Subject: Driverless carrier for small goods

Hello,

Our pickers spend much of the day walking small goods between shelves and the packing benches. We want a small driverless robot that finds its own way across the warehouse floor and carries two of our shelf bins. We would take 150 a year.

The bins are 290 x 208 mm and 117 mm high, with a foot of 263 x 198 mm and a low hopper front. Both are loaded from the robot's left. Together they hold up to 20 kg, which may all lie in one bin. Their rims should be no higher than 650 mm.

It should run at 1.8 m/s on the level and work for 3.5 hours between charges. The floor is dry, sealed concrete at 5 to 35 °C, with 1:12 ramps and door sills of 5 mm. The robot may be 550 mm wide, must turn on the spot inside a 700 mm circle, and may weigh 60 kg empty.

People work all round it. It must notice a person ahead and stop short of them. With a full load it must stop within 1 m on the level and 1.5 m down a ramp, also when its power fails. A touch at its front or rear must stop it too. We need an emergency stop button to IEC 60947-5-1 on top.

It charges itself at our docks, which give 29.2 V and 5 A. A dock has two sprung contacts, 6 mm wide and 46 mm apart, that stand 35 to 43 mm above the floor and give downwards. Allow for parking 10 mm off centre. One person with hand tools should be able to change the batteries.

Regards,
Warehouse operations

## Design

## What the ramp, the sill and the stop ask for

I allow 51 kg empty: 47 kg for the base, ballast included, and 4 kg for riser and bins. Laden, that is 71 kg, or 697 N.

- **Ramp:** 697 x 0.083 = 58 N, plus 14 N of rolling drag at 2%, makes 72 N.
- **Stop:** the motors' rotors, geared 20:1, add about 9 kg of effective mass. Stopping 80 kg from 1.8 m/s in 1 m takes 130 N. Down ramps, which are marked on its map when it is set up, the robot is held to 1.5 m/s, and a stop in 1.5 m takes 60 + 58 = 118 N.
- **Sill:** backing with all goods in the rear bin, the rear casters bear 277 N, 21 of them from the ballast. A 75 mm wheel meets a 5 mm sill at 30 degrees, so it asks for 277 x 0.58 = 161 N.

## Where the wheels, batteries and scanner go

| Choice | Taken | Rejected | Why it loses |
|---|---|---|---|
| Driven axle | Central, four casters | Near the tail | At the bins' width of 290, a 700 mm circle leaves 318 ahead of the axle. With 95 behind it for the wheel that is 413, and the bins take 420 |
| Springing | Sprung drives, rigid casters | Rigid drives, sprung casters | At 5 N/mm a caster pair, goods in one bin move the charge contacts 13 mm. At 20 N/mm it is still 3 mm, and each pair takes 167 N off the drives at a ramp's foot |
| Motors | Side by side | End to end | Two units of 164 need 328; there are 238 between the gear cases. The robot would be 575 wide |
| Batteries | Upright, before and behind the scanner | Flat, under the scanner | The scanner's view would rise by 77 mm, over more low objects, and the rims to 635 |
| Chassis | Aluminium | Steel of the same thickness | About 8.4 kg becomes 24, and the robot 67 kg |

The result is 485 mm wide and turns within 591 mm. The rims are 558 mm up.

## Keeping the tyres down

The casters sit 200 mm before and behind the axle. At a ramp's foot or crest the drive wheels must move 200/24 = 8.3 mm. Each drive rides on two ball rails and can drop 11 mm or rise 9.

Two long springs press each drive down. They are 144 free and 58 fitted, at 0.55 N/mm: 2 x 0.55 x 86 = 95 N. With about 6 kg of drive a side, both tyres together bear 306 N and grip with 184 N at friction 0.6. The goods rest on the casters, so they add no grip. In return, scan plane and charge contacts hold their height.

Braking must not lift the rear casters. Driving forward, the caster wheels trail their swivels by 20 mm, so the front ones stand 0.18 m ahead of the axle. Without ballast the rear ones would hold with 371 N x 0.18 m = 67 N m, less 21 when all goods lie in front: 46. Braking with 168 N, at a centre of mass estimated 0.28 m up, takes 47. On a ramp's crest the drive springs press 18 N harder, which takes 3 more. So a steel plate of 2 kg lies on the rear casters' bridge. It adds 2 x 9.81 x 0.38 = 7 N m, which makes 53 and leaves 6, or 3 on a crest. In reverse, with all goods behind, the front casters lack 1 N m, but a stop from 0.15 m/s lasts only 0.07 s.

This also settles the battery type. A lithium pack some 7 kg lighter would cut the 53 to 41, less than braking takes.

## Each drive wheel: needed and given

A 97 W motor turns a 190 mm wheel through 18:90 and 20:80 teeth.

| Per wheel | Needed | Given |
|---|---|---|
| 1:12 ramp | 72 x 0.095 / 2 = 3.4 N m | 0.233 x 20 x 0.9 = 4.19, rated at 4.1 N m |
| Sill | 7.6 N m | 8.6 N m peak |
| Speed | 1.8 m/s | 4,200 / 20 = 210 rpm unloaded, or 2.09 m/s, capped at 1.8 |
| Stop | 6.2 N m, on the level | 0.4 x 20 = 8 N m from a spring-applied brake |

At 8.6 N m the last mesh carries 215 N, which is 56 MPa in the pinion's teeth. The outer 6202 bearing carries about 570 N when the tyre also takes 98 N sideways, far below its rating.

The motors lie 34 mm before and behind the axle, with 5 mm between them. The gear train leans 8 degrees, which leaves 2 mm over the floor pan at full droop and 4 mm under the scanner at full rise.

## Seeing people, and feeling what was missed

A bumper can't stop a robot that needs 0.77 m, so a laser scanner guards the way ahead. It hangs upside down and looks through a slot 272 to 323 mm above the floor. The two front posts shade about 8 degrees each.

Twelve bumper plates cover the ends. Each trips at about 11 N: four springs at 0.195 N/mm, pressed 11.5 mm, plus 2 N for the switch. Of the 12 mm stroke, 11 remain after the trip. From 0.15 m/s, the top speed in reverse, the brakes need 5.3 mm, which leaves 38 ms for relays and brakes to act. Down a ramp it gathers speed at 58 / 80 = 0.72 m/s² until they bite, which leaves 12 ms. Relay and brake may need longer, so down ramps the controller has it creep at 0.1 m/s: in 42 ms it rolls 5 mm, and from the 0.13 m/s it then has, it stops in 6. Two range sensors look behind.

The stop button's two contacts each open one of two relays. Either relay cuts motor power and sets the brakes.

## Meeting the dock

Two copper contacts, 38 wide, lie 32 mm above the floor and press the dock's contacts down by 3 to 11 mm. They allow 16 mm off centre. A ramp up to 44.6 mm leads over the tallest dock contact. The skirt, at 50 mm, clears it by 7.

## Pieces for 150 robots a year

Most pieces are cut and folded sheet, which needs no tooling of its own. Folds need an alloy that bends at about its own thickness; flat pieces that take knocks can be harder.

| Pieces | Material | Process and what it asks |
|---|---|---|
| Pan, bulkheads, cross members, shelf, bumper frames | 5052-H32, 2 and 3 mm | Laser and bend; relieved tabs, riveted flanges |
| Bumper plates, side panels, deck plate | 6061-T6, 2 and 5 mm | Laser, flat |
| Caster bridges, drive carriers | S235, 4 mm | Laser, bend, zinc plate |
| Ballast plate | S235, 20 mm | Laser, flat; tapped, zinc plate |
| Gear case, drive plate | 6061-T6 | Milled; bearing seats and dowel holes in one setting |
| Axle, layshaft, first-stage gears | 42CrMo4 | Turned, hobbed where toothed, ground |
| Output gear | 16MnCr5 | Hobbed, case-hardened |
| Deck posts | 6061-T6 bar | Sawn, notched |
| Deck cover | ABS | Thermoformed; draft and rounded edges |
| Bin tray | Phenolic laminate, 19 mm | Routed; seats 15 deep |
| Charge block | Acetal | Milled |
| Bumper spacers, 7,200 a year | TPE | Injection moulded, the one piece numerous enough |

The goods' weight runs through tray, riser, deck plate, posts, pan and bulkheads to the caster bridges. In braking with all goods in front, each front caster bears (371 x 0.22 + 21 + 47) / 0.4 / 2 = 187 N, and next to none of the ballast. At 60 mm from the bulkhead, that puts about 89 MPa across the bridge's screw holes. When the robot brakes in reverse with all goods behind, each rear caster bears 10 N more, from the ballast.

Bought: motors, brakes, encoders, bearings, ball rails, wheels, casters, scanner, computer, switches, and two 12 V, 18 Ah lead-acid blocks.

## Cables, building and battery changes

Battery leads run along the bulkheads. Motor cables and the right encoder's are tied to the pan, the left encoder's to a bulkhead, all with slack for the drives' travel. Motor and encoder cables pass the rear cross member through separate grommets. Bumper arcs, scanner and deck part at plugs.

The chassis is riveted first. The ballast is screwed to the rear bridge on the bench. Then come casters, bench-built drives from the side, power board, shelf, bumper arcs, scanner, deck, batteries and covers.

To change batteries, four screws free tray, riser and cover together, and the sounder is unplugged. Each battery then lies under a lid and a strap, and lifts out by its own carrying strap.

## Check against the brief

| Target | Verdict |
|---|---|
| Finds its own way | Not shown: scanner, encoders and computer are there, but the navigation has to be programmed and tried out |
| Two bins, loaded from the left | Met: feet of 263 x 198 in seats of 267 x 202, fronts to the left |
| 20 kg, all in one bin | Met; at most about 197 N on a caster rated for 50 kg, and 89 x 197 / 187 = 94 MPa in its bridge, of S235's 235 |
| Rims at 650 mm | Met, 558 |
| 1.8 m/s | Met at 24 V: (4,200 - 37) / 20 = 208 rpm, or 2.07 m/s before the cap. Not shown, and to be tested, on low batteries. At 21 V the motors turn at 4,200 x 21 / 24 = 3,675 rpm, less 37 with a full load on the level, which makes 1.81 m/s and leaves nothing for tolerance or cable losses: a least speed has to be agreed with the motors' maker. Wound for 3,620 rpm, they would give 16% more torque at the same current, but only 1.78 m/s at 24 V and 1.6 at 21 V |
| 3.5 h | Missed in the cold: 90 W x 3.5 h = 315 Wh, but the batteries' 432 Wh are for 20 hours. In 4 hours they give about 85%, or 367, and at 5 °C some 15% less again, 312, before ageing. Room has to be found for larger ones; to be tested cold |
| Ramps, sills | Met on paper: 72 and 161 N of 184 N grip; to be tested |
| 550 wide, 700 circle | Met, 485 and 591 |
| 60 kg | Met, 51 estimated |
| Stop in 1 m and 1.5 m | 0.77 m, and 0.81 m from 1.5 m/s down a ramp, at friction 0.6, before relay delay; to be tested. The same goes for a power failure, as springs set the brakes |
| Stop short of people | Missed: nothing below the slot is seen, and stopping for what is seen is still to be tested. A second, safety-rated scanner must look ahead from the nose, 150 to 200 mm up, and open the stop relays itself. At 150 its view meets a 1:12 ramp 12 x 0.15 = 1.8 m off, beyond the 0.81 m stop; it costs a gap in the front plates. That gap, its mount and its wiring to the relays have to be worked out |
| Stop at a touch | To be tested for the plates, 50 to 268 mm up, when creeping at 0.15 m/s, above all down a ramp, at 0.1; missed above them, and at speed, when it runs on for 0.77 m on the level and 0.81 m down a ramp. The ends of cover and tray need touch-sensing edges, and the low scanner must have it creeping before it touches anyone. How the edges join the stop loop, and unplug when cover and tray come off, has to be worked out. Things outside both scan planes, low or overhanging, it would still hit at speed: fixed ones are barred on its map when it is set up, and its manual is to have loose ones kept off its routes, which the buyer has yet to agree to |
| Emergency stop | On top, on the rear deck, 414 mm up. Conformity to IEC 60947-5-1 is open: the order must name it, with direct opening contacts, and the maker declare it |
| Dock, 10 mm off centre | Met, 16 |
| Charging at 29.2 V, 5 A | 28.8 V reach the batteries past a diode, and 5 A pass a 7.5 A fuse. Full ones can't stay at 14.4 V each, so what ends the charge has to be settled |
| 5 to 35 °C | To be tested; a fan moves air past the boards |
| Battery change | Met with hand tools; each battery weighs 5.6 kg |

The weak spots are low or overhanging objects at speed, the front posts' shadows, and a margin of only 6 N m against lifting the rear casters, or 3 on a ramp's crest. The low scanner must cover the shadows too. A centre of mass 18 mm higher than estimated would use up the 3 N m, so it must be measured before release, and the ballast made heavier if need be. On a slick floor with friction 0.4, a laden stop from 1.8 m/s down a ramp would take about 1.8 m. So the controller holds the robot to 1.5 m/s down ramps, which makes that 1.2.

## Blind near the floor

The model that follows has neither the low scanner nor the sensing edges, and its batteries are too small for the cold. All three hold up its release.

design.py (build123d, millimetres) builds the pieces and their assembly, and ends with product, the parts list, where each made piece names the folder of its shop programs. Its other words: bodies: what moves as one, the first standing still; joins: how the copies of a body hold; joints: a tree, each at 0 in the pose drawn; stops: copies that meet at the end of a range; couples: gears, screws, belts and cables; followers: pushed along until they touch; rolls: how it runs on the floor; springs: their two ends; order: each copy with the way it comes from, and how far; show: about six seconds of the product at work; along: threaded on before the wire is fixed; carries: the load of its use; yearly: how many are made in a year; spec: the ratings, loads, sizes and flows of such a product; drives: what moves each axis; tools: tool points with their payload; harnesses: wires and cables with their ends, holds and runs, cut to length. Part 1 of 4:

FILE: design.py
"""Forward is -y and the robot's left is +x. The origin is on the floor between the drive wheels.
The base repeats after half a turn, so left and right, front and rear share their pieces."""
import math

from build123d import *


# ---------------------------------------------------------------- sheet and holes
THIN, THICK, STEEL = 2, 3, 4  # covers, chassis, bridges and drive carriers
BEND_R = {THIN: 2, THICK: 4, STEEL: 4}  # inner radius
SETBACK = {t: t + r for t, r in BEND_R.items()}  # from a flange's outer face to where its bend starts
PITCH = {2.5: 0.45, 3: 0.5, 4: 0.7, 5: 0.8, 6: 1}
CLEAR = {2.5: 2.9, 3: 3.4, 4: 4.5, 5: 5.5, 6: 6.6}
SUNK_D = {4: 8.96, 6: 13.44}  # ISO 10642 heads
NUT_H = {4: 3.2, 5: 4.7, 6: 5.2}  # ISO 4032
CLINCH_HOLE = {3: 4.2, 4: 5.4, 6: 8.75}
HEAD_HOLE = {4: 9, 6: 12}  # lets a screw's head through
RIVET_HOLE, RIVET_SLACK = 4.1, 4.5  # where the rivet swells; under its head, to take up the folds' scatter
GROMMET_HOLE, DRIVER_HOLE, PANEL_GAP = 20, 8, 0.5
FLANGE, FLANGE_HOLE = 26, 16  # chassis flanges, and their holes, from the outer face
TIE_SLOT, TIE_BRIDGE = (7, 3), 4  # two slots leave a bridge for a cable tie
LEAD_IN = 0.5
PRESS, SLIP = 0.02, 0.02  # interference and clearance on a diameter
K6, H7 = 0.006, 0.01  # the middle of the band, on a bearing's journal and in its seat

# ---------------------------------------------------------------- skirt and bumpers
NOSE = 295
FACET_W, FACET_ANGLES = 100, (10, 30, 55)
SKIRT_LOW, SKIRT_TOP, SEAM = 50, 268, 7  # two neighbouring segments, pushed together, land on their spacers before their edges meet
BUMPER_Z, BUMPER_TRAVEL = 175, 12  # the 11 beyond the trip stop the laden robot from 0.15 m/s, its greatest speed in reverse
SEGMENT_SCREWS = (75, 138)
SIDE_PANEL_L = 272
CARRIER_W, CARRIER_H, CARRIER_WAIST = 90, 180, (58, 110)
GUIDES, GUIDE_L, GUIDE_HOLE = (40, 90), 28, 4.8  # standoffs, clinched in the carrier, that slide through the frame
CARRIER_INSET = THIN + THICK  # its back; insets count from the skirt's outer face
FRAME_INSET = THIN + GUIDE_L - THICK
FRAME_INSIDE = FRAME_INSET + THICK
FRAME_LOW, FRAME_TOP, FRAME_END = 84, 272, 100
SPACER_D, SPACER_BORE, SPACER_DRAFT, SEAT_D, SEAT_T = 8, 4.4, 0.1, 12, 1.5
SPACER_L = FRAME_INSET - CARRIER_INSET - BUMPER_TRAVEL
BUMPER_SPRING = dict(wire=0.6, outer=10, active_coils=7, free_length=31, fitted_length=FRAME_INSET - CARRIER_INSET - SEAT_T)
SWITCH_BUSH, SWITCH_BUSH_L, SWITCH_BODY, SWITCH_TRAVEL = 8, 8, (12, 28, 21), 15
FRAME_TIE = (0, 60)  # on each facet, from the switch
TAB_W = 22

# ---------------------------------------------------------------- chassis
PAN_Z = 84
PAN_TOP = PAN_Z + THICK
SHELF_TOP = 270
SHELF_Z = SHELF_TOP - THICK
POST, POST_X, POST_Y = 25, 208, 112
POST_FACE = POST_X + POST / 2
POST_ROWS, STANDOFF_L, STANDOFF_D, STANDOFF_BORE = (118, 244), 8, 7.2, 4.2
WING_WAY, WING_WAY_Z = (222, 56), 157  # notches in posts and frames let a drive's carrier pass
TAB_ROWS = (PAN_Z + FLANGE_HOLE, SHELF_TOP - FLANGE_HOLE)
SIDE_X = POST_FACE + THICK + STANDOFF_L
BULKHEAD_X, BULKHEAD_END, BULKHEAD_NECK, BULKHEAD_STEP = 150, 208, 172, 206
BULKHEAD_OUT = BULKHEAD_X + THICK
DRIVE_WINDOW, SPRING_LEDGE = (148, 212), (194, 61)  # in the bulkhead: width and top; its wide flange: length and reach
FOOT_SPAN, FOOT_RIVETS = (104, 178), (-165, -117, 117, 165)
SHELF_SCREWS = (-108, 0, 108)
CROSS_Y, CROSS_FLANGE, CROSS_RIVET, CROSS_RIVETS = 80, 22, 13, (105, 222, 248)
CROSS_FEET, CROSS_FOOT_W = (176, 2 * (CROSS_Y + THIN - CROSS_RIVET)), 24  # rivets that hold the pan up beside the batteries
WAY_X = 122  # the cable ways run beside the batteries
WAYS = dict(motors=105, encoders=135, scanner=165, bumper=206, battery=240)  # heights
PAN_TIES = dict(right_motor=(45, -8), motor_on=(-45, -8), right_encoder=(45, 9), encoder_on=(-25, 9))  # in the lane between the motors
TURN_TIE, TURN_HEADING = (-82, 24), 120  # on the pan: it leads the right encoder's cable wide of the sprung gear case
MOTORS_TIE, CHASE_TIE, CHEEK_TIE = (-103, 38), (-128, 122), (188, 165)  # on the pan, lengthwise; on the rear bridge's left cheek
RISING_TIE, POLE_TIE, LEVEL_TIES = (-132, 190), (124, 234), ((150, 218), (34, 226), (-34, 226))  # on the bulkhead
DRIVE_CUT, WHEEL_CUT, CASTER_CUT = (114, 156), (170, 196), 43  # from x, length; radius
HAND_HOLE, HAND_HOLE_AT = (80, 46), (-34, 49)  # in the pan, under each drive's plugs
HATCH, HATCH_R = (234, 334), 6  # batteries and scanner lift out through the shelf
LID_SCREWS, LID_TAB_W, LID_TAB = (198, 142), 26, 18
REAR_LID, REAR_LID_Y, REAR_LID_SCREWS, HATCH_LUG = (238, 84), 125, ((-106, 158), (106, 158)), 8
PANEL_Y, PANEL_LOW, PANEL_TOP, PANEL_WAYS, PANEL_RIVETS = 168, 182, 262, (202, 240), (196, 244)
PANEL_APRON = (202, 16)  # behind the power board's lowest row
SHELF_WAYS = dict(data=(-134, 131), front=(-134, 158), rear=(-72, 226), link=(-28, 226), stop=(22, 226))

# ---------------------------------------------------------------- drive, along its axle from the gear case's joint face
DRIVE_X = 159
WHEEL_D, WHEEL_W, TRACK, RIM_D = 190, 48, 400, 120
MODULE_1, MOTOR_TEETH, FIRST_TEETH = 0.8, 18, 90
MODULE_2, LAY_TEETH, OUTPUT_TEETH = 1, 20, 80
BACKLASH = 0.06
CENTRES_1 = MODULE_1 * (MOTOR_TEETH + FIRST_TEETH) / 2
CENTRES_2 = MODULE_2 * (LAY_TEETH + OUTPUT_TEETH) / 2
MOTOR_ANGLE = 2 * math.degrees(math.asin(CENTRES_1 / 2 / CENTRES_2))
TILT = 8  # of the gear train, so that the motor rides midway between pan and scanner
AXLE_AT = (0, 0)
LAY_AT, MOTOR_AT = [(CENTRES_2 * math.sin(math.radians(a)), CENTRES_2 * math.cos(math.radians(a))) for a in (-TILT, MOTOR_ANGLE - TILT)]
ROOMS = ((AXLE_AT, 43), (MOTOR_AT, 27), (LAY_AT, 39))
CASE_H, CASE_ROOM, CASE_WALL = 40, 26, 9
CASE_SCREW_ANGLES, CASE_DOWEL_ANGLES = ((195, 260, 325), (20,), (85, 160)), ((290,), (), (120,))
CASE_DOWEL, MOUNT_DOWEL, DOWEL_L = 4, 5, 12
PLATE_T, BOSS_D, BOSS_H, EAR_R = 10, 46, 19, 11
MOUNTS, MOUNT_DOWELS = ((-62, -10), (62, -10), (62, 80), (-62, 80)), ((-63, 64), (63, 64))
DOWEL_SLOT = (6.5, 5.3)  # in the drive carrier: the first dowel places the drive, and the second only clocks it
AXLE_BEARING, LAY_BEARING = (15, 35, 11, 21.4), (8, 22, 7, 12.5)  # 6202 and 608: bore, outside, width, inner ring
AXLE_RELIEF, LAY_RELIEF, RELIEF_H = 28, 17, 1  # the seats' shoulders touch the outer rings only
END_FLOAT = 0.2  # of both shafts, so that closing the case can't load the bearings
SEAL = (20, 30, 7)  # DIN 3760
MOTOR_D, MOTOR_L, MOTOR_PILOT, MOTOR_PCD, MOTOR_SHAFT, MOTOR_SHAFT_L, TAIL_SHAFT = 63, 125, 25, 40, 8, 25, 6
MOTOR_BORE_D, MOTOR_BORE_H = 10, 5.5  # counterbores of the motor's screws
BRAKE_D, BRAKE_L, BRAKE_PCD, BRAKE_DISC, BRAKE_PLATE, BRAKE_HUB = 46, 25, 40, 4, 2.5, 10.5
ENCODER_D, ENCODER_L, ENCODER_SCREWS = 33, 14, 27
PINION_W, FIRST_W, FIRST_Z, LAY_SEAT = 10, 8, -24, 12
PINION_BORE = MOTOR_SHAFT - 0.025  # 0.016 to 0.025 tight on the motor's 8 h6 shaft
OUTPUT_W, OUTPUT_Z, GEAR_SEAT = 12, -14, 17
COLLAR_D = 21  # of the axle and of the output gear's boss: a 6202 abuts on 19.2 or more
KEY, KEY_DEPTH, KEY_RISE, GEAR_KEY_L, HUB_KEY_L = 5, 3, 2.3, 10, 25  # DIN 6885
HUB_Z, HUB_L, HUB_D, HUB_FLANGE_D, HUB_FLANGE_T, WHEEL_PCD, WEB_T = 21, 32, 30, 64, 10, 48, 5
AXLE_END = HUB_Z + HUB_L - 1  # short of the hub's face, so that the end screw clamps
GEAR_KEY_Z, HUB_KEY_Z = OUTPUT_Z + OUTPUT_W / 2, HUB_Z + HUB_L / 2 - 1
WASHER_D, WASHER_T = 24, 3

# ---------------------------------------------------------------- each drive's springing
SLIDE_Y, SLIDE_Z, SLIDE_RAIL, SLIDE_WAIST, SLIDE_SCREWS, SLIDE_BORE = CROSS_Y + CROSS_RIVET, 162, (15, 100, 10), 12.6, (-40, 0, 40), (3.5, 6, 4.5)  # miniature rail 15
CARRIAGE, CARRIAGE_BLOCK, CARRIAGE_GAP, CARRIAGE_HOLES, CARRIAGE_TAP = (32, 58.8, 16), 43.4, 4, 25, 5
WING_H, ARCH, ARCH_R, SEAT_W, SEAT_Z = 38, (104, 56), 20, 36, 206  # the drive carrier
SPRING_X, SPRING_Y, SPRING_POST, SPRING_POST_TAP, PILLAR_D, PILLAR_L, PILLAR_HOLE = 193, 72, (26, 39), 14, 8, 40, 9.5
STOP_D, STOP_T, DROOP_D, DROOP_T, DROOP_GRIP = 25, 10, 16, 6, 0.3
LEDGE_Z = SHELF_Z - THICK
POST_LOW = LEDGE_Z - SPRING_POST[1]
DRIVE_TRAVEL = (POST_LOW - PILLAR_L + DROOP_T - SEAT_Z + STEEL, POST_LOW - SEAT_Z - STOP_T)  # -11 and 9: the foot and the crest of a 1:12 ramp take 8.3
# Long and soft, 0.55 N/mm: the tyres bear 60% of the empty robot's weight, and 4% more or less on a ramp's crest or foot.
DRIVE_SPRING = dict(wire=2, outer=32, active_coils=11, free_length=144, fitted_length=LEDGE_Z - SEAT_Z)

# ---------------------------------------------------------------- casters: all four are rigid, and hold the chassis level
CASTER_X, CASTER_Y, CASTER_D, CASTER_W, CASTER_SWIVEL = 90, 200, 75, 24, 10
CASTER_H, CASTER_TRAIL, CASTER_PLATE, CASTER_PLATE_T, CASTER_HOLES = 100, 20, 60, 2.5, 46
BRIDGE_SPAN, BRIDGE_LIP = (168, 236), (160, 22)
BRIDGE_BOLTS = [(y, z) for y in (181, 199) for z in (122, 196)]  # far apart, against a blow on the wheel
BALLAST, BALLAST_WINGS, BALLAST_NOTCH, BALLAST_EYE = (210, 62, 20), (270, 32), 14, 36  # 2 kg; its top stays under the bumper guides' way
BALLAST_SCREWS = ((-35, 0), (35, 0))

# ---------------------------------------------------------------- supply, scanner and boards
BATTERY, BATTERY_Y, TERMINAL, TERMINAL_DROP = (181, 77, 167), 124, (78, -20), 12  # 12 V 18 Ah block
TRAY_L, TRAY_LIP, PAD_T, STRAP_W, STRAP_Y, STRAP_SCREW = 222, 14, 2, 25, 12, 104
TRAY_W, SIDE_LIP, END_LIP = 64, (16, 52), (-32, -4)  # the lips' spans
PAD_L, PAD_X, HANDLE, HANDLE_RISE = 74, 52, (25, 1), 4  # the carrying strap passes between two pads
BATTERY_POST, BATTERY_POST_TAP = (10, 155), 14  # hexagon bar: it brings the strap's screws up to the hatch
BATTERY_PLAY = (1.5, 1)  # a side: cases differ from make to make
FOAM, FOAM_X, FOAM_SQUEEZED = (40, 25), 66, 6.5  # tape 10 thick, under the strap
STRAP_LEG, STRAP_RISE = BATTERY[0] / 2 + BATTERY_PLAY[0] + THIN / 2, PAD_T + BATTERY[2] + FOAM_SQUEEZED - BATTERY_POST[1]
FUSE_AT, FUSE_BODY, FUSE_STUDS, FUSE_SCREWS = (-130, 190), (24, 64, 16), 30, 52  # y and z on the left bulkhead
ISOLATOR_AT, ISOLATOR_BODY, ISOLATOR_STUDS, ISOLATOR_SCREWS, ISOLATOR_NECK = (0, 232), (52, 40, 28), 24, 40, 22
ISOLATOR_KEY_D, ISOLATOR_WING = 20, (5, 19, 9)  # the wing stands outside the left panel, within the bumpers' width
ISOLATOR_TABS, ISOLATOR_TAB, ISOLATOR_TAB_PITCH = (-ISOLATOR_BODY[0] / 2, 4, 18), (8, 0.8, 6.3), 8  # its second pole
CONTACTOR_AT, CONTACTOR_BODY, CONTACTOR_SCREWS = (126, 152), (42, 50, 34), 36
CONTACT_Z = 32  # the dock's sprung contacts stand 35 to 43 high, 7 or more under the skirt
CHARGE_Y, CHARGE_SIDE, CHARGE_H, CHARGE_R = 246, ((31, -24), (42, -8), (42, 10)), PAN_Z - CONTACT_Z - THICK, 4  # behind the casters' sweep
CONTACT_X, CONTACT_W = 23, 38  # dock contacts 6 wide may be 16 off centre
CONTACT_FLAT, CONTACT_RAMP = (-8, 12), (19, 40)  # the ramp's tip stays behind a tail segment that is pushed right in
CONTACT_SCREWS, CHARGE_SCREWS = 22, ((-28, -8), (28, -8))  # a contact's inner screw is its stud
NUT_POCKET, LUG_WINDOW, LUG_WINDOW_Y = (12, 4), (40, 30), -7
SCANNER_W, SCANNER_L, SCANNER_Z, HOUSING_H, WINDOW_H, CAP_H = 155, 156, 176, 88, 62, 35
PLUG_BOX, PLUG_BOX_AT, SCANNER_PORTS, M8_SOCKET = (20, 14, 28), (-20, 68), dict(data=-21, supply=-8), (5, 8, 7)
RAIL_X, RAIL_W, RAIL_Z, RAIL_RIVETS, STUD_Y = 96, 26, 182, (198, 212), 50
BRACKET_Z, BRACKET_L, BRACKET_H, BRACKET_SCREWS, BRACKET_ROW = 202, 124, 32, 50, 20
BOARD_T, BOARD_HOLE, BOARD_STANDOFF = 1.6, 3.2, 8
POWER_BOARD, POWER_HOLES, POWER_Z = (196, 92), (93, 82), 215
GAP_PAD, GAP_PAD_AT = (66, 16), (42, -7)  # under the half bridges
CONTROL_BOARD, CONTROL_HOLES, CONTROL_AT = (112, 90), (102, 80), (-53, 0)
COMPUTER, COMPUTER_AT = (96, 90), (59, 0)
COMPUTER_HOLES = ((-42.9, -40), (-42.9, 40), (42.9, 36.2), (42.9, -37.5))  # PC/104, from the component side
LOGIC_W, LOGIC_Y, LOGIC_Z, LOGIC_TOP, LOGIC_FOOT = 224, 168, 326, 372, 43  # the boards' tray stands behind the hatch
LOGIC_SCREWS, LOGIC_TIES = [(x, 202) for x in (-102, -34, 34, 102)], ((-56, 201),)
FAN, FAN_T, FAN_HOLES, FAN_AT = 40, 10, 32, (135, 186)
FAN_SLOT, FAN_GRILLE = 6, ((9, 36), (27, 22))  # keeps fingers out

# ---------------------------------------------------------------- deck, riser and bins
DECK_LOW, DECK_TOP, DECK_HALF, DECK_INSET = 323, 378, 232, 13
COVER_T = 3
COVER_DRAFT, COVER_R = 3, 6  # the rim leans in and its edges are rounded
DECK_T, DECK_PLATE_HALF, DECK_PLATE_INSET = 5, 222, 23
DECK_WINDOWS = (((0, -146), (248, 126)), ((0, 0), (170, 120)), ((0, 146), (248, 126)))  # the batteries pass the outer two
DECK_TIES, TIE_MOUNT = (((-10, 219), 0), ((124, 219), 0), ((-152, 168), 90)), (19, 19, 4.5)  # place and heading
PLATE_TOP = DECK_TOP - COVER_T
DECK_Z = PLATE_TOP - DECK_T
WALL_Y, WALL_FOOT, WALL_FEET, WALL_EAR = 80, 36, (142, 183), 44
COWL_LOW, COWL_TOP, COWL_START, COWL_SCREW_Y, COWL_ROWS = 273, 322, 97, 114, (286, 310)
VENT, VENT_PITCH, VENTS = (28, 4), 9, 7
SONAR_D, SONAR_L = 18, 16  # two range sensors look out of the cowl
SOUNDER_AT, SOUNDER_BARREL = (99, 135), (28, 18)  # it sits in the cover, and lifts off with it
CONTROLS = {  # place, hole in the plate, hole in the cover
    "stop": ((16, 246), 22.3, 42),  # IEC 60947-5-1 hole
    "aerial": ((106, 234), 10.2, 15),
    "service": ((62, 241), 22.3, 29),
    "start": ((-32, 246), 16.2, 20),
    "release": ((-57, 242), 16.2, 20),
    "power": ((-82, 238), 16.2, 20),
    "joystick": ((-108, 230), 12.2, 20),
}
RISER_W, RISER_L, RISER_TOP, RISER_FOOT = 300, 444, 456, 26
RISER_SCREWS, RISER_SPACER_D = (270, 340), 14
TOTE_TRAY_T, TRAY_SCREWS, TRAY_SCREW_Z = 19, (-215, 0, 215), 12
BIN_SEAT, SEAT_LEAD_IN = 15, 1.5  # deeper than an empty bin hops on a sill
BIN_Y, BIN_W, BIN_FOOT_W, BIN_H, BIN_WALL = 106, 208, 198, 117, 2
BIN_BACK, BIN_HEEL, BIN_TOE, BIN_CHIN, BIN_NOSE, BIN_BROW = -148, -143, 120, 123, 142, 129
LABEL_LOW, LABEL_TOP = 43, 70

ON = (Align.CENTER, Align.CENTER, Align.MIN)
UNDER = (Align.CENTER, Align.CENTER, Align.MAX)
HALF_TURN = Rot(0, 0, 180)
TURNS = (Location(), HALF_TURN)
FLIP = Rot(180, 0, 0)


# ================================================================ outlines and features
def polar(centre, radius, angle):
    return (centre[0] + radius * math.cos(math.radians(angle)), centre[1] + radius * math.sin(math.radians(angle)))


def corners():
    """The skirt's corners from the tail to the left side."""
    points = [(0, NOSE)]
    for angle in FACET_ANGLES:
        points.append(polar(points[-1], FACET_W, -angle))
    return points


def arc(inset, half):
    """The six rear facets, set in from the skirt, from x = half to x = -half."""
    points = []
    for corner, before, after in zip(corners(), (-FACET_ANGLES[0], *FACET_ANGLES), FACET_ANGLES):
        points.append(polar(corner, -inset / math.cos(math.radians(after - before) / 2), 90 - (before + after) / 2))
    x, y = points[-1]
    points.append((half, y - (half - x) * math.tan(math.radians(FACET_ANGLES[-1]))))
    return points[::-1] + [(-x, y) for x, y in points[1:]]


def plan(inset, half):
    """The whole footprint."""
    return arc(inset, half) + [(-x, -y) for x, y in arc(inset, half)]


def facets(inset=0, z=0):
    """A plane on each rear facet, from left to right: x along it, y up, z outward."""
    left = [(polar(polar(corner, FACET_W / 2, -a), -inset, 90 - a), a) for corner, a in zip(corners(), FACET_ANGLES)]
    both = left[::-1] + [((-x, y), -a) for (x, y), a in left]
    return [Plane((*at, z), x_dir=polar((0, 0), -1, -a), z_dir=polar((0, 0), 1, 90 - a)) for at, a in both]


def tabs(z):
    """Where the pan's and the shelf's four tabs meet the bumper frames."""
    return [turn * facet.location for turn in TURNS for facet in facets(FRAME_INSIDE, z)[2:4]]


def grid(size, centre=(0, 0)):
    return [(centre[0] + i * size[0] / 2, centre[1] + j * size[1] / 2) for i in (-1, 1) for j in (-1, 1)]


def ring(centre, diameter, count, start=0):
    return [polar(centre, diameter / 2, start + 360 * k / count) for k in range(count)]


def in_case_wall(angles):
    return [polar(at, r + CASE_WALL / 2, a) for (at, r), row in zip(ROOMS, angles) for a in row]


CASE_SCREWS, CASE_DOWELS = in_case_wall(CASE_SCREW_ANGLES), in_case_wall(CASE_DOWEL_ANGLES)
MOTOR_SCREWS = ring(MOTOR_AT, MOTOR_PCD, 4)
BRAKE_SCREWS = ring((0, 0), BRAKE_PCD, 3)
WHEEL_SCREWS = ring((0, 0), WHEEL_PCD, 4, 45)
CASTER_SCREWS = grid((CASTER_HOLES, CASTER_HOLES))
CARRIAGE_SCREWS = grid((CARRIAGE_HOLES, CARRIAGE_HOLES))
SLIDES = [(SLIDE_Y, SLIDE_Z), (-SLIDE_Y, SLIDE_Z)]
SWIVELS = grid((2 * CASTER_X, 2 * CASTER_Y))
CONTACT_STUDS, CONTACT_FIXINGS = [[(s * (CONTACT_X + e * CONTACT_SCREWS / 2), 0) for s in (-1, 1)] for e in (-1, 1)]
POWER_SCREWS = [(i * POWER_HOLES[0], j * POWER_HOLES[1] / 2) for i in (-1, 0, 1) for j in (-1, 1)]
BOARD_SCREWS = grid(CONTROL_HOLES, CONTROL_AT) + [(COMPUTER_AT[0] + x, COMPUTER_AT[1] + y) for x, y in COMPUTER_HOLES]
POSTS = grid((2 * POST_X, 2 * POST_Y))
UNIT_SCREWS = [*ring(FUSE_AT, FUSE_SCREWS, 2, 90), *ring(ISOLATOR_AT, ISOLATOR_SCREWS, 2), *ring(CONTACTOR_AT, CONTACTOR_SCREWS, 2, 90)]


def belt(circles, grow=0):
    """The outline that a belt takes round circles, given anticlockwise."""
    circles = [(at, r + grow) for at, r in circles]
    spans = list(zip(circles, circles[1:] + circles[:1]))
    normals = [math.degrees(math.atan2(b[1] - a[1], b[0] - a[0]) - math.acos((r - s) / math.dist(a, b))) for (a, r), (b, s) in spans]
    with BuildSketch() as outline:
        with BuildLine():
            for k, ((a, r), (b, s)) in enumerate(spans):
                middle = normals[k - 1] + (normals[k] - normals[k - 1]) % 360 / 2
                ThreePointArc(polar(a, r, normals[k - 1]), polar(a, r, middle), polar(a, r, normals[k]))
                Line(polar(a, r, normals[k]), polar(b, s, normals[k]))
        make_face()
    return outline.sketch


def folded(points, t):
    """The section of a sheet whose middle runs along points."""
    path = [Vector(p) for p in points]
    ways = [(b - a).normalized() for a, b in zip(path, path[1:])]
    lefts = [way.rotate(Axis.Z, 90) * (t / 2) for way in ways]
    with BuildSketch() as section:
        with BuildLine():
            for side in (1, -1):
                last = path[0] + lefts[0] * side
                for k in range(1, len(ways)):
                    back = (BEND_R[t] + t / 2) * math.tan(math.radians(ways[k - 1].get_angle(ways[k])) / 2)
                    start, end = path[k] - ways[k - 1] * back + lefts[k - 1] * side, path[k] + ways[k] * back + lefts[k] * side
                    Line(last, start)
                    TangentArc(start, end, tangent=ways[k - 1])
                    last = end
                Line(last, path[-1] + lefts[-1] * side)
            for k in (0, -1):
                Line(path[k] - lefts[k], path[k] + lefts[k])
        make_face()
    return section.sketch


def flange(start, end, t, height, down=False):
    """A square flange on a sheet that lies from z = 0 to t. Its bend begins on the line from start to end, and lies to the right of it."""
    along = Vector(end) - Vector(start)
    plane = Plane(Vector(start) + Vector(0, 0, t / 2), x_dir=along.rotate(Axis.Z, -90), z_dir=-along)
    out, rise = SETBACK[t] - t / 2, (height - t / 2) * (-1 if down else 1)
    with BuildPart() as leg:
        with BuildSketch(plane):
            add(folded([(-1, 0), (out, 0), (out, rise)], t))
        extrude(amount=along.length, dir=along.normalized())
    return leg.part


def tabbed(outline, down):
    """A chassis plate with four relieved tabs for the bumper frames."""
    with BuildPart() as plate:
        extrude(outline, THICK)
        with Locations(*tabs(0)):
            Box(TAB_W + 2 * THICK, 4 * THICK, 2 * (SETBACK[THICK] + THICK), mode=Mode.SUBTRACT)
        for tab in tabs(0):
            with Locations(tab * Pos(0, THICK / 2, -SETBACK[THICK])):
                Box(TAB_W, THICK, THICK, align=UNDER)
            add(flange(*[(tab * Pos(u, 0, -SETBACK[THICK])).position for u in (-TAB_W / 2, TAB_W / 2)], THICK, FLANGE, down))
        with Locations(*tabs(THICK - FLANGE_HOLE if down else FLANGE_HOLE)):
            Hole(CLINCH_HOLE[4] / 2, THICK)
    return plate.part


def tie_slots():
    """A tie bridge for a bundle that runs along x."""
    with BuildSketch() as slots:
        with GridLocations(0, TIE_BRIDGE + TIE_SLOT[1], 1, 2):
            SlotOverall(*TIE_SLOT)
    return slots.sketch


def turned(points):
    """A body of revolution about z, from its half section (radius, z)."""
    with BuildPart() as body:
        with BuildSketch(Plane.XZ):
            Polygon(*points, align=None)
        revolve(axis=Axis.Z)
    return body.part


def sleeve(bore, outside, length, edge=0):
    with BuildPart() as tube:
        Cylinder(outside / 2, length, align=ON)
        Hole(bore / 2)
        if edge:
            chamfer(tube.edges().filter_by(GeomType.CIRCLE), edge)
    return tube.part


def seat(d, depth):
    """A bearing's H7 pocket below z = 0, with its lead-in."""
    r = (d + H7) / 2
    return turned([(0, 0), (0, -depth), (r, -depth), (r, -LEAD_IN), (r + LEAD_IN, 0)])


def stepped(start, steps):
    """The outline (radius, z) of a shaft from its steps (diameter, end), with a lead-in on each end and shoulder."""
    points, z = [], start
    for k, (d, end) in enumerate(steps):
        before, after = steps[k - 1][0] if k else 0, steps[k + 1][0] if k + 1 < len(steps) else 0
        points += [(d / 2 - LEAD_IN, z), (d / 2, z + LEAD_IN)] if d - before > 3 * LEAD_IN else [(d / 2, z)]
        points += [(d / 2, end - LEAD_IN), (d / 2 - LEAD_IN, end)] if d - after > 3 * LEAD_IN else [(d / 2, end)]
        z = end
    return points


def teeth(module, count):
    """A spur gear's outline, 20 degree involute, with a tooth on +x."""
    pitch, angle = module * count / 2, math.radians(20)
    base, root, tip = pitch * math.cos(angle), pitch - 1.25 * module, pitch + module
    foot = max(base, root)

    def flank(r, side, k):
        roll = math.acos(min(base / r, 1))
        half = (math.pi * module / 2 - BACKLASH) / (2 * pitch) + math.tan(angle) - angle - math.tan(roll) + roll
        return polar((0, 0), r, 360 * k / count + side * math.degrees(half))

    with BuildSketch() as outline:
        with BuildLine():
            for k in range(count):
                for side in (-1, 1):
                    if foot > root:
                        Line(flank(root, side, k), flank(foot, side, k))
                    ThreePointArc(flank(foot, side, k), flank(pitch, side, k), flank(tip, side, k))
                RadiusArc(flank(tip, -1, k), flank(tip, 1, k), -tip)
                RadiusArc(flank(root, 1, k), flank(root, -1, k + 1), -root)
        make_face()
    return outline.sketch


# ================================================================ chassis
def make_floor_pan():
    with BuildSketch() as outline:
        Polygon(*plan(FRAME_INSIDE + 0.5, POST_FACE - 0.5), align=None)
        for start, length in (DRIVE_CUT, WHEEL_CUT):
            with GridLocations(2 * SIDE_X, 0, 2, 1):
                RectangleRounded(2 * (SIDE_X - start), length, 6, mode=Mode.SUBTRACT)
        for x, y in SWIVELS:  # the forks swing in open notches
            SlotCenterPoint((1.25 * x, 1.25 * y), (x, y), 2 * CASTER_CUT, mode=Mode.SUBTRACT)
        with Locations(*POSTS, *grid((2 * STRAP_SCREW, 2 * (BATTERY_Y + STRAP_Y)))):
            Circle(CLEAR[6] / 2, mode=Mode.SUBTRACT)
        with Locations(*[(s * (BULKHEAD_X + FLANGE_HOLE), y) for s in (-1, 1) for y in FOOT_RIVETS], *grid(CROSS_FEET)):
            Circle(RIVET_SLACK / 2, mode=Mode.SUBTRACT)
        with Locations((0, CHARGE_Y)), Locations(*CHARGE_SCREWS):
            Circle(CLEAR[4] / 2, mode=Mode.SUBTRACT)
        with Locations((0, CHARGE_Y + LUG_WINDOW_Y)):  # clear of the live studs and their ring terminals
            RectangleRounded(*LUG_WINDOW, 4, mode=Mode.SUBTRACT)
        with Locations(*TURNS), Locations(HAND_HOLE_AT):
            RectangleRounded(*HAND_HOLE, 15, mode=Mode.SUBTRACT)
        with Locations(*PAN_TIES.values(), Location(TURN_TIE, TURN_HEADING), Location(MOTORS_TIE, 90), Location(CHASE_TIE, 90)):
            add(tie_slots(), mode=Mode.SUBTRACT)
    return tabbed(outline.sketch, down=False)


def make_bulkhead():  # x along the robot, y up from the floor, flanges outward
    low, top = PAN_TOP + SETBACK[THICK], SHELF_Z - SETBACK[THICK]
    half = [(FOOT_SPAN[0], low + THICK), (FOOT_SPAN[0], low), (FOOT_SPAN[1], low), (FOOT_SPAN[1], low + THICK), (BULKHEAD_END, low + THICK),
            (BULKHEAD_END, BULKHEAD_STEP), (BULKHEAD_NECK, BULKHEAD_STEP + 6), (BULKHEAD_NECK, top)]
    with BuildPart() as bulkhead:
        with BuildSketch():
            Polygon(*half, *[(-x, y) for x, y in half[::-1]], align=None)
            RectangleRounded(DRIVE_WINDOW[0], 2 * DRIVE_WINDOW[1], 12, mode=Mode.SUBTRACT)  # a spanner reaches the levelling nuts through it too
            for s in (-1, 1):
                with Locations(*[(s * (CROSS_Y + CROSS_RIVET), z) for z in CROSS_RIVETS], *[(s * (PANEL_Y + THICK - FLANGE_HOLE), z) for z in PANEL_RIVETS]):
                    Circle(RIVET_SLACK / 2, mode=Mode.SUBTRACT)
                with Locations(*[(s * y, z) for y, z in BRIDGE_BOLTS]):
                    Circle(CLEAR[6] / 2, mode=Mode.SUBTRACT)
            with Locations(*SLIDES), Locations(*[(0, z) for z in SLIDE_SCREWS]):
                Circle(CLEAR[3] / 2, mode=Mode.SUBTRACT)
            with Locations(*UNIT_SCREWS):
                Circle(CLEAR[4] / 2, mode=Mode.SUBTRACT)
            with Locations(Location(RISING_TIE, 90), POLE_TIE, *LEVEL_TIES):
                add(tie_slots(), mode=Mode.SUBTRACT)
            with Locations(ISOLATOR_AT):
                Circle(ISOLATOR_NECK / 2 + 0.25, mode=Mode.SUBTRACT)
        extrude(amount=THICK)
        for length, reach in ((2 * BULKHEAD_NECK, FLANGE), SPRING_LEDGE):
            add(flange((length / 2, top), (-length / 2, top), THICK, reach))
        add(flange((FOOT_SPAN[0], low), (FOOT_SPAN[1], low), THICK, FLANGE))
        add(flange((-FOOT_SPAN[1], low), (-FOOT_SPAN[0], low), THICK, FLANGE))
        with Locations(Plane.XZ.offset(-PAN_TOP)), Locations(*[(x, FLANGE_HOLE) for x in FOOT_RIVETS]):
            Hole(RIVET_HOLE / 2, THICK)
        with Locations(Plane.XZ.offset(-SHELF_Z)):
            with Locations(*[(x, FLANGE_HOLE) for x in SHELF_SCREWS]):
                Hole(CLINCH_HOLE[4] / 2, THICK)
            with Locations((0, SPRING_X - BULKHEAD_X)), GridLocations(2 * SPRING_Y, 0, 2, 1):
                Hole(CLEAR[6] / 2, THICK)
    return bulkhead.part


def make_cross_member():  # x across the robot, y up from the floor
    half, low, top = BULKHEAD_X - SETBACK[THIN], PAN_TOP, SHELF_Z - SETBACK[THICK]
    foot, tab = PAN_TOP + SETBACK[THIN], SHELF_Z - SETBACK[THIN]
    with BuildPart() as member:
        with BuildSketch():
            with Locations((0, (low + top) / 2)):
                Rectangle(2 * half, top - low)
                RectangleRounded(130, 110, 15, mode=Mode.SUBTRACT)
            with Locations(*[(s * WAY_X, z) for s in (-1, 1) for z in WAYS.values()]):
                Circle(GROMMET_HOLE / 2, mode=Mode.SUBTRACT)
            with Locations(*[(s * RAIL_X, z) for s in (-1, 1) for z in RAIL_RIVETS]):
                Circle(RIVET_SLACK / 2, mode=Mode.SUBTRACT)
            with Locations((0, top)), GridLocations(LID_SCREWS[0], 0, 2, 1):
                Rectangle(LID_TAB_W, 2 * (tab - top))
            with Locations((0, foot)), GridLocations(CROSS_FEET[0], 0, 2, 1):
                Rectangle(CROSS_FOOT_W + 2 * THIN, 2 * SETBACK[THIN], mode=Mode.SUBTRACT)
                Rectangle(CROSS_FOOT_W, SETBACK[THIN], align=(Align.CENTER, Align.MIN))
        extrude(amount=THIN)
        for x in (-CROSS_FEET[0] / 2, CROSS_FEET[0] / 2):
            add(flange((x - CROSS_FOOT_W / 2, foot), (x + CROSS_FOOT_W / 2, foot), THIN, CROSS_FLANGE, down=True))
            with Locations(Plane.XZ.offset(-PAN_TOP)), Locations((x, THIN - CROSS_RIVET)):
                Hole(RIVET_HOLE / 2, THIN)
        for x in (-LID_SCREWS[0] / 2, LID_SCREWS[0] / 2):  # the hatch lid lies on these
            add(flange((x + LID_TAB_W / 2, tab), (x - LID_TAB_W / 2, tab), THIN, LID_TAB, down=True))
            with Locations(Plane.XZ.offset(-SHELF_Z)), Locations((x, LID_SCREWS[1] / 2 - CROSS_Y)):
                Hole(CLINCH_HOLE[4] / 2, THIN)
        add(flange((half, low), (half, top), THIN, CROSS_FLANGE))
        add(flange((-half, top), (-half, low), THIN, CROSS_FLANGE))
        with Locations(Plane.YZ), Locations(*[(z, CROSS_RIVET) for z in CROSS_RIVETS]):
            Hole(RIVET_HOLE / 2)
        with Locations(Plane.YZ), Locations(*[(SLIDE_Z + z, CROSS_RIVET) for z in SLIDE_SCREWS]):
            Hole(CLINCH_HOLE[3] / 2)
    return member.part


def make_power_panel():  # carries the power board and takes its heat to the bulkheads
    half = BULKHEAD_X - SETBACK[THICK]
    with BuildPart() as panel:
        with BuildSketch():
            with Locations((0, PANEL_LOW)):
                Rectangle(2 * half, PANEL_TOP - PANEL_LOW, align=(Align.CENTER, Align.MIN))
                RectangleRounded(PANEL_APRON[0], 2 * PANEL_APRON[1], 4)
            with Locations((0, POWER_Z)), Locations(*POWER_SCREWS):
                Circle(CLINCH_HOLE[3] / 2, mode=Mode.SUBTRACT)
            with Locations(*[(s * WAY_X, z) for s in (-1, 1) for z in PANEL_WAYS]):
                Circle(GROMMET_HOLE / 2, mode=Mode.SUBTRACT)
        extrude(amount=THICK)
        add(flange((half, PANEL_LOW), (half, PANEL_TOP), THICK, FLANGE, down=True))
        add(flange((-half, PANEL_TOP), (-half, PANEL_LOW), THICK, FLANGE, down=True))
        with Locations(Plane.YZ), Locations(*[(z, THICK - FLANGE_HOLE) for z in PANEL_RIVETS]):
            Hole(RIVET_HOLE / 2)
    return panel.part


def make_scanner_rail():
    half = CROSS_Y - SETBACK[THICK]
    with BuildPart() as rail:
        Box(RAIL_W, 2 * half, THICK, align=ON)
        with GridLocations(0, STUD_Y, 1, 3):
            Hole(6 / 2)
        for s in (-1, 1):
            add(flange((s * RAIL_W / 2, s * half), (-s * RAIL_W / 2, s * half), THICK, RAIL_RIVETS[1] + 9 - RAIL_Z))
        with Locations(Plane.XZ), Locations(*[(0, z - RAIL_Z) for z in RAIL_RIVETS]):
            Hole(RIVET_HOLE / 2)
    return rail.part


def make_scanner_bracket():  # x = 0 on the levelling studs
    heel, toe = SCANNER_W / 2 - RAIL_X + SETBACK[THICK], RAIL_W / 2
    with BuildPart() as bracket:
        with Locations(((heel + toe) / 2, 0)):
            Box(toe - heel, BRACKET_L, THICK, align=ON)
        with GridLocations(0, STUD_Y, 1, 3):
            Hole(CLEAR[6] / 2)
        add(flange((heel, BRACKET_L / 2), (heel, -BRACKET_L / 2), THICK, BRACKET_H))
        with Locations(Plane.YZ), Locations((0, BRACKET_ROW)), GridLocations(BRACKET_SCREWS, 0, 2, 1):
            Hole(CLEAR[6] / 2)
    return bracket.part


def scanner_plan(grow=0):
    """Round in front and square behind."""
    with BuildSketch() as outline:
        Circle(SCANNER_W / 2 + grow)
        Rectangle(SCANNER_W + 2 * grow, SCANNER_L / 2 + grow, align=(Align.CENTER, Align.MIN))
        fillet(outline.vertices().group_by(Axis.Y)[-1], 5 + grow)
    return outline.sketch


def make_shelf():
    with BuildSketch() as hatch:  # lugs in its rear corners take the lid's screws
        Rectangle(*HATCH)
        with Locations(*[(x + math.copysign(HATCH_LUG, x), y + HATCH_LUG) for x, y in REAR_LID_SCREWS]):
            Rectangle(4 * HATCH_LUG, 4 * HATCH_LUG, mode=Mode.SUBTRACT)
        fillet(hatch.vertices(), HATCH_R)
    with BuildSketch() as outline:
        Polygon(*plan(FRAME_INSIDE + 0.5, POST_FACE - 0.5), align=None)
        Rectangle(2 * SIDE_X - 1, 2 * POST_Y - POST)
        with GridLocations(2 * POST_X + POST, 2 * POST_Y, 2, 2):
            Rectangle(2 * POST + 1, POST + 1, mode=Mode.SUBTRACT)
        add(hatch.sketch, mode=Mode.SUBTRACT)
        with GridLocations(2 * SPRING_X, 2 * SPRING_Y, 2, 2):
            Circle(HEAD_HOLE[6] / 2, mode=Mode.SUBTRACT)
        with Locations(*[(s * (BULKHEAD_X + FLANGE_HOLE), y) for s in (-1, 1) for y in SHELF_SCREWS]):
            Circle(CLEAR[4] / 2, mode=Mode.SUBTRACT)
        with Locations(*SHELF_WAYS.values()):
            Circle(GROMMET_HOLE / 2, mode=Mode.SUBTRACT)
        with Locations(*LOGIC_SCREWS, *REAR_LID_SCREWS):
            Circle(CLINCH_HOLE[4] / 2, mode=Mode.SUBTRACT)
        with Locations(FAN_AT):
            for pitch, length in FAN_GRILLE:
                with GridLocations(0, pitch, 1, 2):
                    SlotOverall(length, FAN_SLOT, mode=Mode.SUBTRACT)
            with GridLocations(FAN_HOLES, FAN_HOLES, 2, 2):
                Circle(3 / 2, mode=Mode.SUBTRACT)
    return tabbed(outline.sketch, down=True)


def make_hatch_lid():  # flush in the shelf; it slides out through the scanner's slot
    with BuildPart() as lid:
        with BuildSketch():
            RectangleRounded(HATCH[0] - 2 * PANEL_GAP, HATCH[1] - 2 * PANEL_GAP, HATCH_R)
            with Locations((0, WALL_Y - PANEL_GAP)):
                Rectangle(*HATCH, align=(Align.CENTER, Align.MIN), mode=Mode.SUBTRACT)
            SlotCenterPoint((0, WALL_Y), (0, 0), SCANNER_W + 4, mode=Mode.SUBTRACT)
        extrude(amount=THICK)
        with Locations((0, 0, THICK)), GridLocations(*LID_SCREWS, 2, 2):
            CounterSinkHole(CLEAR[4] / 2, SUNK_D[4] / 2, counter_sink_angle=90)
    return lid.part


def make_battery_lid():  # closes the hatch over the rear battery, so that the fan's air goes down past the boards
    with BuildPart() as lid:
        with BuildSketch():
            with Locations((0, REAR_LID_Y)):
                RectangleRounded(*REAR_LID, 5)
            with Locations(*REAR_LID_SCREWS):
                Circle(CLEAR[4] / 2, mode=Mode.SUBTRACT)
        extrude(amount=THIN)
    return lid.part


def make_logic_tray():  # carries controller and computer; y down from their middle, z toward the tail
    foot = LOGIC_Z - SHELF_TOP - SETBACK[THICK]
    with BuildPart() as tray:
        with BuildSketch() as upright:
            with Locations((0, foot)):
                Rectangle(LOGIC_W, LOGIC_TOP - LOGIC_Z + foot, align=(Align.CENTER, Align.MAX))
            fillet(upright.vertices().group_by(Axis.Y)[0], 4)
            with Locations(*BOARD_SCREWS):
                Circle(CLINCH_HOLE[3] / 2, mode=Mode.SUBTRACT)
        extrude(amount=THICK)
        add(flange((LOGIC_W / 2, foot), (-LOGIC_W / 2, foot), THICK, LOGIC_FOOT))
        with Locations(Plane.XZ.offset(SHELF_TOP - LOGIC_Z)), Locations(*[(x, y - LOGIC_Y) for x, y in LOGIC_SCREWS]):
            Hole(CLEAR[4] / 2, THICK)
    return tray.part


def make_post():  # tapped from both sides, so that it fits every corner
    with BuildPart() as post:
        Box(POST, POST, DECK_Z - PAN_TOP, align=ON)
        fillet(post.edges().filter_by(Axis.Z), 1)
        with Locations((0, 0, 0), (0, 0, DECK_Z - PAN_TOP)):
            Hole(6 / 2, 18)
        with Locations(Plane.YZ.offset(POST / 2), Plane.YZ.offset(-POST / 2)), Locations(*[(0, z - PAN_TOP) for z in POST_ROWS]):
            Hole(4 / 2, 9)
        with Locations((0, -POST_Y, WING_WAY_Z - PAN_TOP)):
            Box(POST, *WING_WAY, mode=Mode.SUBTRACT)
    return post.part


def make_battery_tray():
    end, side = [BATTERY[k] / 2 + BATTERY_PLAY[k] - BEND_R[THIN] for k in (0, 1)]
    with BuildPart() as tray:
        with BuildSketch():
            Rectangle(2 * end - 2 * THIN, TRAY_W)
            with GridLocations(sum(SIDE_LIP), 0, 2, 1):
                Rectangle(SIDE_LIP[1] - SIDE_LIP[0], 2 * side)
            with Locations((0, sum(END_LIP) / 2)):
                Rectangle(2 * end, END_LIP[1] - END_LIP[0])
            with Locations((0, STRAP_Y)):  # ears, under the posts
                RectangleRounded(TRAY_L, STRAP_W, 3)
                with GridLocations(2 * STRAP_SCREW, 0, 2, 1):
                    Circle(CLEAR[6] / 2, mode=Mode.SUBTRACT)
        extrude(amount=THIN)
        for s in (-1, 1):
            add(flange(*[(s * end, y) for y in END_LIP[::s]], THIN, TRAY_LIP))
            for e in (-1, 1):
                add(flange(*[(e * x, s * side) for x in SIDE_LIP[::-s * e]], THIN, TRAY_LIP))
    return tray.part


def make_battery_post():
    with BuildPart() as post:
        with BuildSketch():
            RegularPolygon(BATTERY_POST[0] / 2, 6, major_radius=False)
        extrude(amount=BATTERY_POST[1])
        with Locations((0, 0, 0), (0, 0, BATTERY_POST[1])):
            Hole(6 / 2, BATTERY_POST_TAP)
    return post.part


def make_battery_pad():
    with BuildPart() as pad:
        with BuildSketch():
            RectangleRounded(PAD_L, TRAY_W, 3)
        extrude(amount=PAD_T)
    return pad.part


def make_battery_strap():
    half = [(TRAY_L / 2, THIN / 2), (STRAP_LEG, THIN / 2), (STRAP_LEG, STRAP_RISE + THIN / 2)]
    with BuildPart() as strap:
        with BuildSketch(Plane.XZ):
            add(folded(half + [(-x, z) for x, z in half[::-1]], THIN))
        extrude(amount=STRAP_W / 2, both=True)
        with GridLocations(2 * STRAP_SCREW, 0, 2, 1):
            Hole(CLEAR[6] / 2)
    return strap.part


def charge_plan():
    with BuildSketch() as outline:
        Polygon(*CHARGE_SIDE, *[(-x, y) for x, y in CHARGE_SIDE[::-1]], align=None)
        fillet(outline.vertices(), CHARGE_R)
    return outline.sketch


def make_charge_block():
    with BuildPart() as block:
        extrude(charge_plan(), CHARGE_H)
        with Locations(*CONTACT_STUDS):
            Hole(CLEAR[4] / 2)
            Hole(NUT_POCKET[0] / 2, NUT_POCKET[1])  # a nut clamps the contact to its stud, metal on metal
        with Locations(*CONTACT_FIXINGS, *[(x, y, CHARGE_H) for x, y in CHARGE_SCREWS]):
            Hole(4 / 2, 12)
    return block.part


def make_charge_contact():  # its ramp rides up onto the dock's sprung contact
    heel, knee = [(y, THICK / 2) for y in CONTACT_FLAT]
    with BuildPart() as contact:
        with BuildSketch(Plane.YZ):
            add(folded([heel, knee, polar(knee, *CONTACT_RAMP)], THICK))
        extrude(amount=CONTACT_W / 2, both=True)
        with Locations(FLIP), GridLocations(CONTACT_SCREWS, 0, 2, 1):
            CounterSinkHole(CLEAR[4] / 2, SUNK_D[4] / 2, counter_sink_angle=90)
    return contact.part


# ================================================================ caster bridges and springing
def make_front_bridge():  # y = 0 on the swivel axes, +y toward the nose
    half, (back, front) = BULKHEAD_X - SETBACK[STEEL], [y - CASTER_Y for y in BRIDGE_SPAN]
    heel, toe, seat_end, lip = BULKHEAD_NECK - CASTER_Y, BULKHEAD_END - CASTER_Y, CASTER_X + CASTER_PLATE / 2 + 2, BRIDGE_LIP[0] / 2
    side = [(seat_end, back), (half - STEEL, heel), (half, heel), (half, toe), (half - STEEL, toe), (seat_end, front - 8), (CASTER_X + CASTER_HOLES / 2, front - 3),
            (lip, front - 3), (lip, front)]
    with BuildPart() as bridge:
        with BuildSketch():
            Polygon(*side, *[(-x, y) for x, y in side[::-1]], align=None)
            with GridLocations(2 * CASTER_X, 0, 2, 1), Locations(*CASTER_SCREWS):
                Circle(CLINCH_HOLE[6] / 2, mode=Mode.SUBTRACT)
        extrude(amount=STEEL)
        add(flange((half, heel), (half, toe), STEEL, BULKHEAD_STEP - CASTER_H))
        add(flange((-half, toe), (-half, heel), STEEL, BULKHEAD_STEP - CASTER_H))
        add(flange((lip, front), (-lip, front), STEEL, BRIDGE_LIP[1]))
        with Locations(Plane.YZ), Locations(*[(y - CASTER_Y, z - CASTER_H) for y, z in BRIDGE_BOLTS]):
            Hole(CLINCH_HOLE[6] / 2)
    return bridge.part


def make_ballast_plate():  # lies on the rear bridge, round the casters' nuts and the charge leads
    with BuildPart() as plate:
        with BuildSketch():
            Rectangle(*BALLAST[:2])
            with GridLocations(2 * CASTER_X - CASTER_HOLES, BALLAST[1], 2, 2):
                Rectangle(BALLAST_NOTCH, BALLAST[1] - BALLAST_WINGS[1], mode=Mode.SUBTRACT)
            Rectangle(*BALLAST_WINGS)
            Circle(BALLAST_EYE / 2, mode=Mode.SUBTRACT)
            with Locations(*BALLAST_SCREWS):
                Circle(6 / 2, mode=Mode.SUBTRACT)
        extrude(amount=BALLAST[2])
    return plate.part


def make_rear_bridge():  # the charge leads come up through it
    with BuildPart() as bridge:
        add(make_front_bridge())
        with Locations(*BALLAST_SCREWS):
            Hole(CLEAR[6] / 2)
        Hole(GROMMET_HOLE / 2)
    return bridge.part

def make_drive_carrier():  # an arch on the drive plate, with wings for the carriages and a seat for each spring; y up from the axle
    leg, foot = MOUNTS[1][0] + EAR_R, MOUNTS[1][1] - EAR_R
    wing, bend = SLIDE_Z - WHEEL_D / 2, SEAT_Z - WHEEL_D / 2 - SETBACK[STEEL]
    reach = SPRING_X - DRIVE_X - PLATE_T
    with BuildPart() as carrier:
        with BuildSketch() as blank:
            with Locations((0, wing)):
                Rectangle(2 * SLIDE_Y + CARRIAGE[0], WING_H)
                Rectangle(2 * leg, wing - foot, align=(Align.CENTER, Align.MAX))
                with GridLocations(2 * SPRING_Y, 0, 2, 1):
                    Rectangle(SEAT_W, bend - wing, align=(Align.CENTER, Align.MIN))
            RectangleRounded(ARCH[0], 2 * ARCH[1], ARCH_R, mode=Mode.SUBTRACT)
            fillet([v for v in blank.vertices() if abs(v.X) > ARCH[0] / 2 + 1 and v.Y < bend - 1], STEEL)
            with Locations((0, wing)), GridLocations(2 * SLIDE_Y, 0, 2, 1), Locations(*CARRIAGE_SCREWS):
                Circle(CLEAR[3] / 2, mode=Mode.SUBTRACT)
            for places, d in ((MOUNTS, 6), (MOUNT_DOWELS[:1], MOUNT_DOWEL + 0.03), (CASE_SCREWS[3::2], HEAD_HOLE[4])):
                with Locations(*places):
                    Circle(d / 2, mode=Mode.SUBTRACT)
            with Locations(MOUNT_DOWELS[1]):
                SlotOverall(*DOWEL_SLOT, mode=Mode.SUBTRACT)
        extrude(amount=STEEL)
        for x in (-SPRING_Y, SPRING_Y):
            add(flange((x + SEAT_W / 2, bend), (x - SEAT_W / 2, bend), STEEL, reach + SEAT_W / 2))
            with Locations(Plane.XZ.offset(WHEEL_D / 2 - SEAT_Z)), Locations((x, reach)):
                Hole(PILLAR_HOLE / 2, STEEL)
    return carrier.part


def make_spring_post():  # centres the spring, and meets the bump stop
    with BuildPart() as post:
        add(turned([(0, 0), *stepped(0, (SPRING_POST,)), (0, SPRING_POST[1])]))
        with Locations((0, 0, 0), (0, 0, SPRING_POST[1])):
            Hole(6 / 2, SPRING_POST_TAP)
    return post.part


def make_bump_stop():
    return sleeve(PILLAR_HOLE, STOP_D, STOP_T)


def make_droop_stop():  # grips the guide screw's shoulder
    return sleeve(PILLAR_D - DROOP_GRIP, DROOP_D, DROOP_T)


def coil(spring):
    return sleeve(spring["outer"] - 2 * spring["wire"], spring["outer"], spring["fitted_length"])


def make_drive_spring():
    return coil(DRIVE_SPRING)


# ================================================================ drive
def plate_outline():
    axle, _, lay = [(at, r + CASE_WALL) for at, r in ROOMS]
    ears = [(at, EAR_R) for at in MOUNTS]
    return belt([ears[0], axle, ears[1], ears[2], lay, ears[3]])


def make_gear_case():  # the joint face is z = 0
    with BuildPart() as case:
        extrude(belt(ROOMS, CASE_WALL), CASE_H, dir=(0, 0, -1))
        extrude(belt(ROOMS), CASE_ROOM, dir=(0, 0, -1), mode=Mode.SUBTRACT)
        with Locations((0, 0, -CASE_ROOM)):
            for at, bearing, relief in ((AXLE_AT, AXLE_BEARING, AXLE_RELIEF), (LAY_AT, LAY_BEARING, LAY_RELIEF)):
                with Locations(at):
                    add(seat(bearing[1], bearing[2] + END_FLOAT), mode=Mode.SUBTRACT)
                    Hole(relief / 2, bearing[2] + RELIEF_H)
            with Locations(MOTOR_AT):
                Hole(MOTOR_PILOT / 2)
            with Locations(*MOTOR_SCREWS):
                CounterBoreHole(CLEAR[5] / 2, MOTOR_BORE_D / 2, MOTOR_BORE_H)
        with Locations(Pos(*MOTOR_AT, -CASE_H) * FLIP):
            CounterSinkHole(MOTOR_PILOT / 2, MOTOR_PILOT / 2 + LEAD_IN, 1, 90)
        with Locations(*CASE_SCREWS):
            Hole(4 / 2, 12)
        with Locations(*CASE_DOWELS):
            CounterSinkHole((CASE_DOWEL - PRESS) / 2, CASE_DOWEL / 2 + 0.3, DOWEL_L / 2 + 1, 90)
    return case.part


def make_drive_plate():  # closes the gear case and bolts the drive to its carrier
    with BuildPart() as plate:
        extrude(plate_outline(), PLATE_T, dir=(0, 0, 1))
        Cylinder(BOSS_D / 2, BOSS_H, align=ON)
        with Locations((0, 0, BOSS_H)):
            CounterSinkHole(SEAL[1] / 2, SEAL[1] / 2 + LEAD_IN, counter_sink_angle=90)
        for at, bearing in ((AXLE_AT, AXLE_BEARING), (LAY_AT, LAY_BEARING)):
            with Locations(Pos(*at) * FLIP):
                add(seat(*bearing[1:3]), mode=Mode.SUBTRACT)
        with Locations(LAY_AT):
            Hole(LAY_RELIEF / 2, LAY_BEARING[2] + RELIEF_H)
        for places, d in ((MOUNTS, CLEAR[6]), (CASE_SCREWS, CLEAR[4])):
            with Locations(*places):
                Hole(d / 2)
        for places, d in ((CASE_DOWELS, CASE_DOWEL + 0.03), (MOUNT_DOWELS, MOUNT_DOWEL - PRESS)):
            with Locations(*[Pos(*at) * FLIP for at in places]):
                CounterSinkHole(d / 2, d / 2 + 0.3, counter_sink_angle=90)
    return plate.part


def make_motor_pinion():
    with BuildPart() as pinion:
        extrude(teeth(MODULE_1, MOTOR_TEETH), PINION_W, dir=(0, 0, 1))
        with Locations(Pos(0, 0, PINION_W), FLIP):
            CounterSinkHole(PINION_BORE / 2, MOTOR_SHAFT / 2 + LEAD_IN, counter_sink_angle=90)
    return pinion.part


def make_first_wheel():
    with BuildPart() as wheel:
        extrude(teeth(MODULE_1, FIRST_TEETH), FIRST_W, dir=(0, 0, 1))
        with Locations(Pos(0, 0, FIRST_W), FLIP):
            CounterSinkHole(LAY_SEAT / 2, LAY_SEAT / 2 + LEAD_IN, counter_sink_angle=90)
    return wheel.part


LAY_START, LAY_TEETH_SPAN = -CASE_ROOM - LAY_BEARING[2], (FIRST_Z + FIRST_W, -1)
LAY_STEPS = ((LAY_BEARING[0] + K6, -CASE_ROOM), (LAY_SEAT + 2 * PRESS, LAY_TEETH_SPAN[0]), (MODULE_2 * (LAY_TEETH + 2), LAY_TEETH_SPAN[1]),
             (LAY_SEAT, 0), (LAY_BEARING[0] + K6, LAY_BEARING[2]))


def make_layshaft():  # the second pinion is cut on it
    with BuildPart() as shaft:
        add(turned([(0, LAY_START), *stepped(LAY_START, LAY_STEPS), (0, LAY_STEPS[-1][1])]))
        shoulder = shaft.edges().filter_by(GeomType.CIRCLE).filter_by_position(Axis.Z, LAY_TEETH_SPAN[0] - 0.1, LAY_TEETH_SPAN[0] + 0.1)
        fillet(shoulder.sort_by(SortBy.RADIUS)[0], LEAD_IN)  # against quench cracks
        extrude(teeth(MODULE_2, LAY_TEETH), CASE_H, both=True, mode=Mode.INTERSECT)
    return shaft.part


def make_output_gear():  # its boss is the shoulder of the bearing on the wheel's side
    with BuildPart() as gear:
        extrude(teeth(MODULE_2, OUTPUT_TEETH), OUTPUT_W, dir=(0, 0, 1))
        Cylinder(COLLAR_D / 2, -OUTPUT_Z, align=ON)
        with Locations(Pos(0, 0, -OUTPUT_Z), FLIP):
            CounterSinkHole(GEAR_SEAT / 2, GEAR_SEAT / 2 + LEAD_IN, counter_sink_angle=90)
        Box(GEAR_SEAT / 2 + KEY_RISE, KEY, -OUTPUT_Z, align=(Align.MIN, Align.CENTER, Align.MIN), mode=Mode.SUBTRACT)
    return gear.part


AXLE_START = -CASE_ROOM - AXLE_BEARING[2]
AXLE_STEPS = ((AXLE_BEARING[0] + K6, -CASE_ROOM), (COLLAR_D, OUTPUT_Z), (GEAR_SEAT + PRESS, -LEAD_IN), (AXLE_BEARING[0] + K6, AXLE_BEARING[2]),
              (AXLE_BEARING[0] - SLIP, AXLE_END))
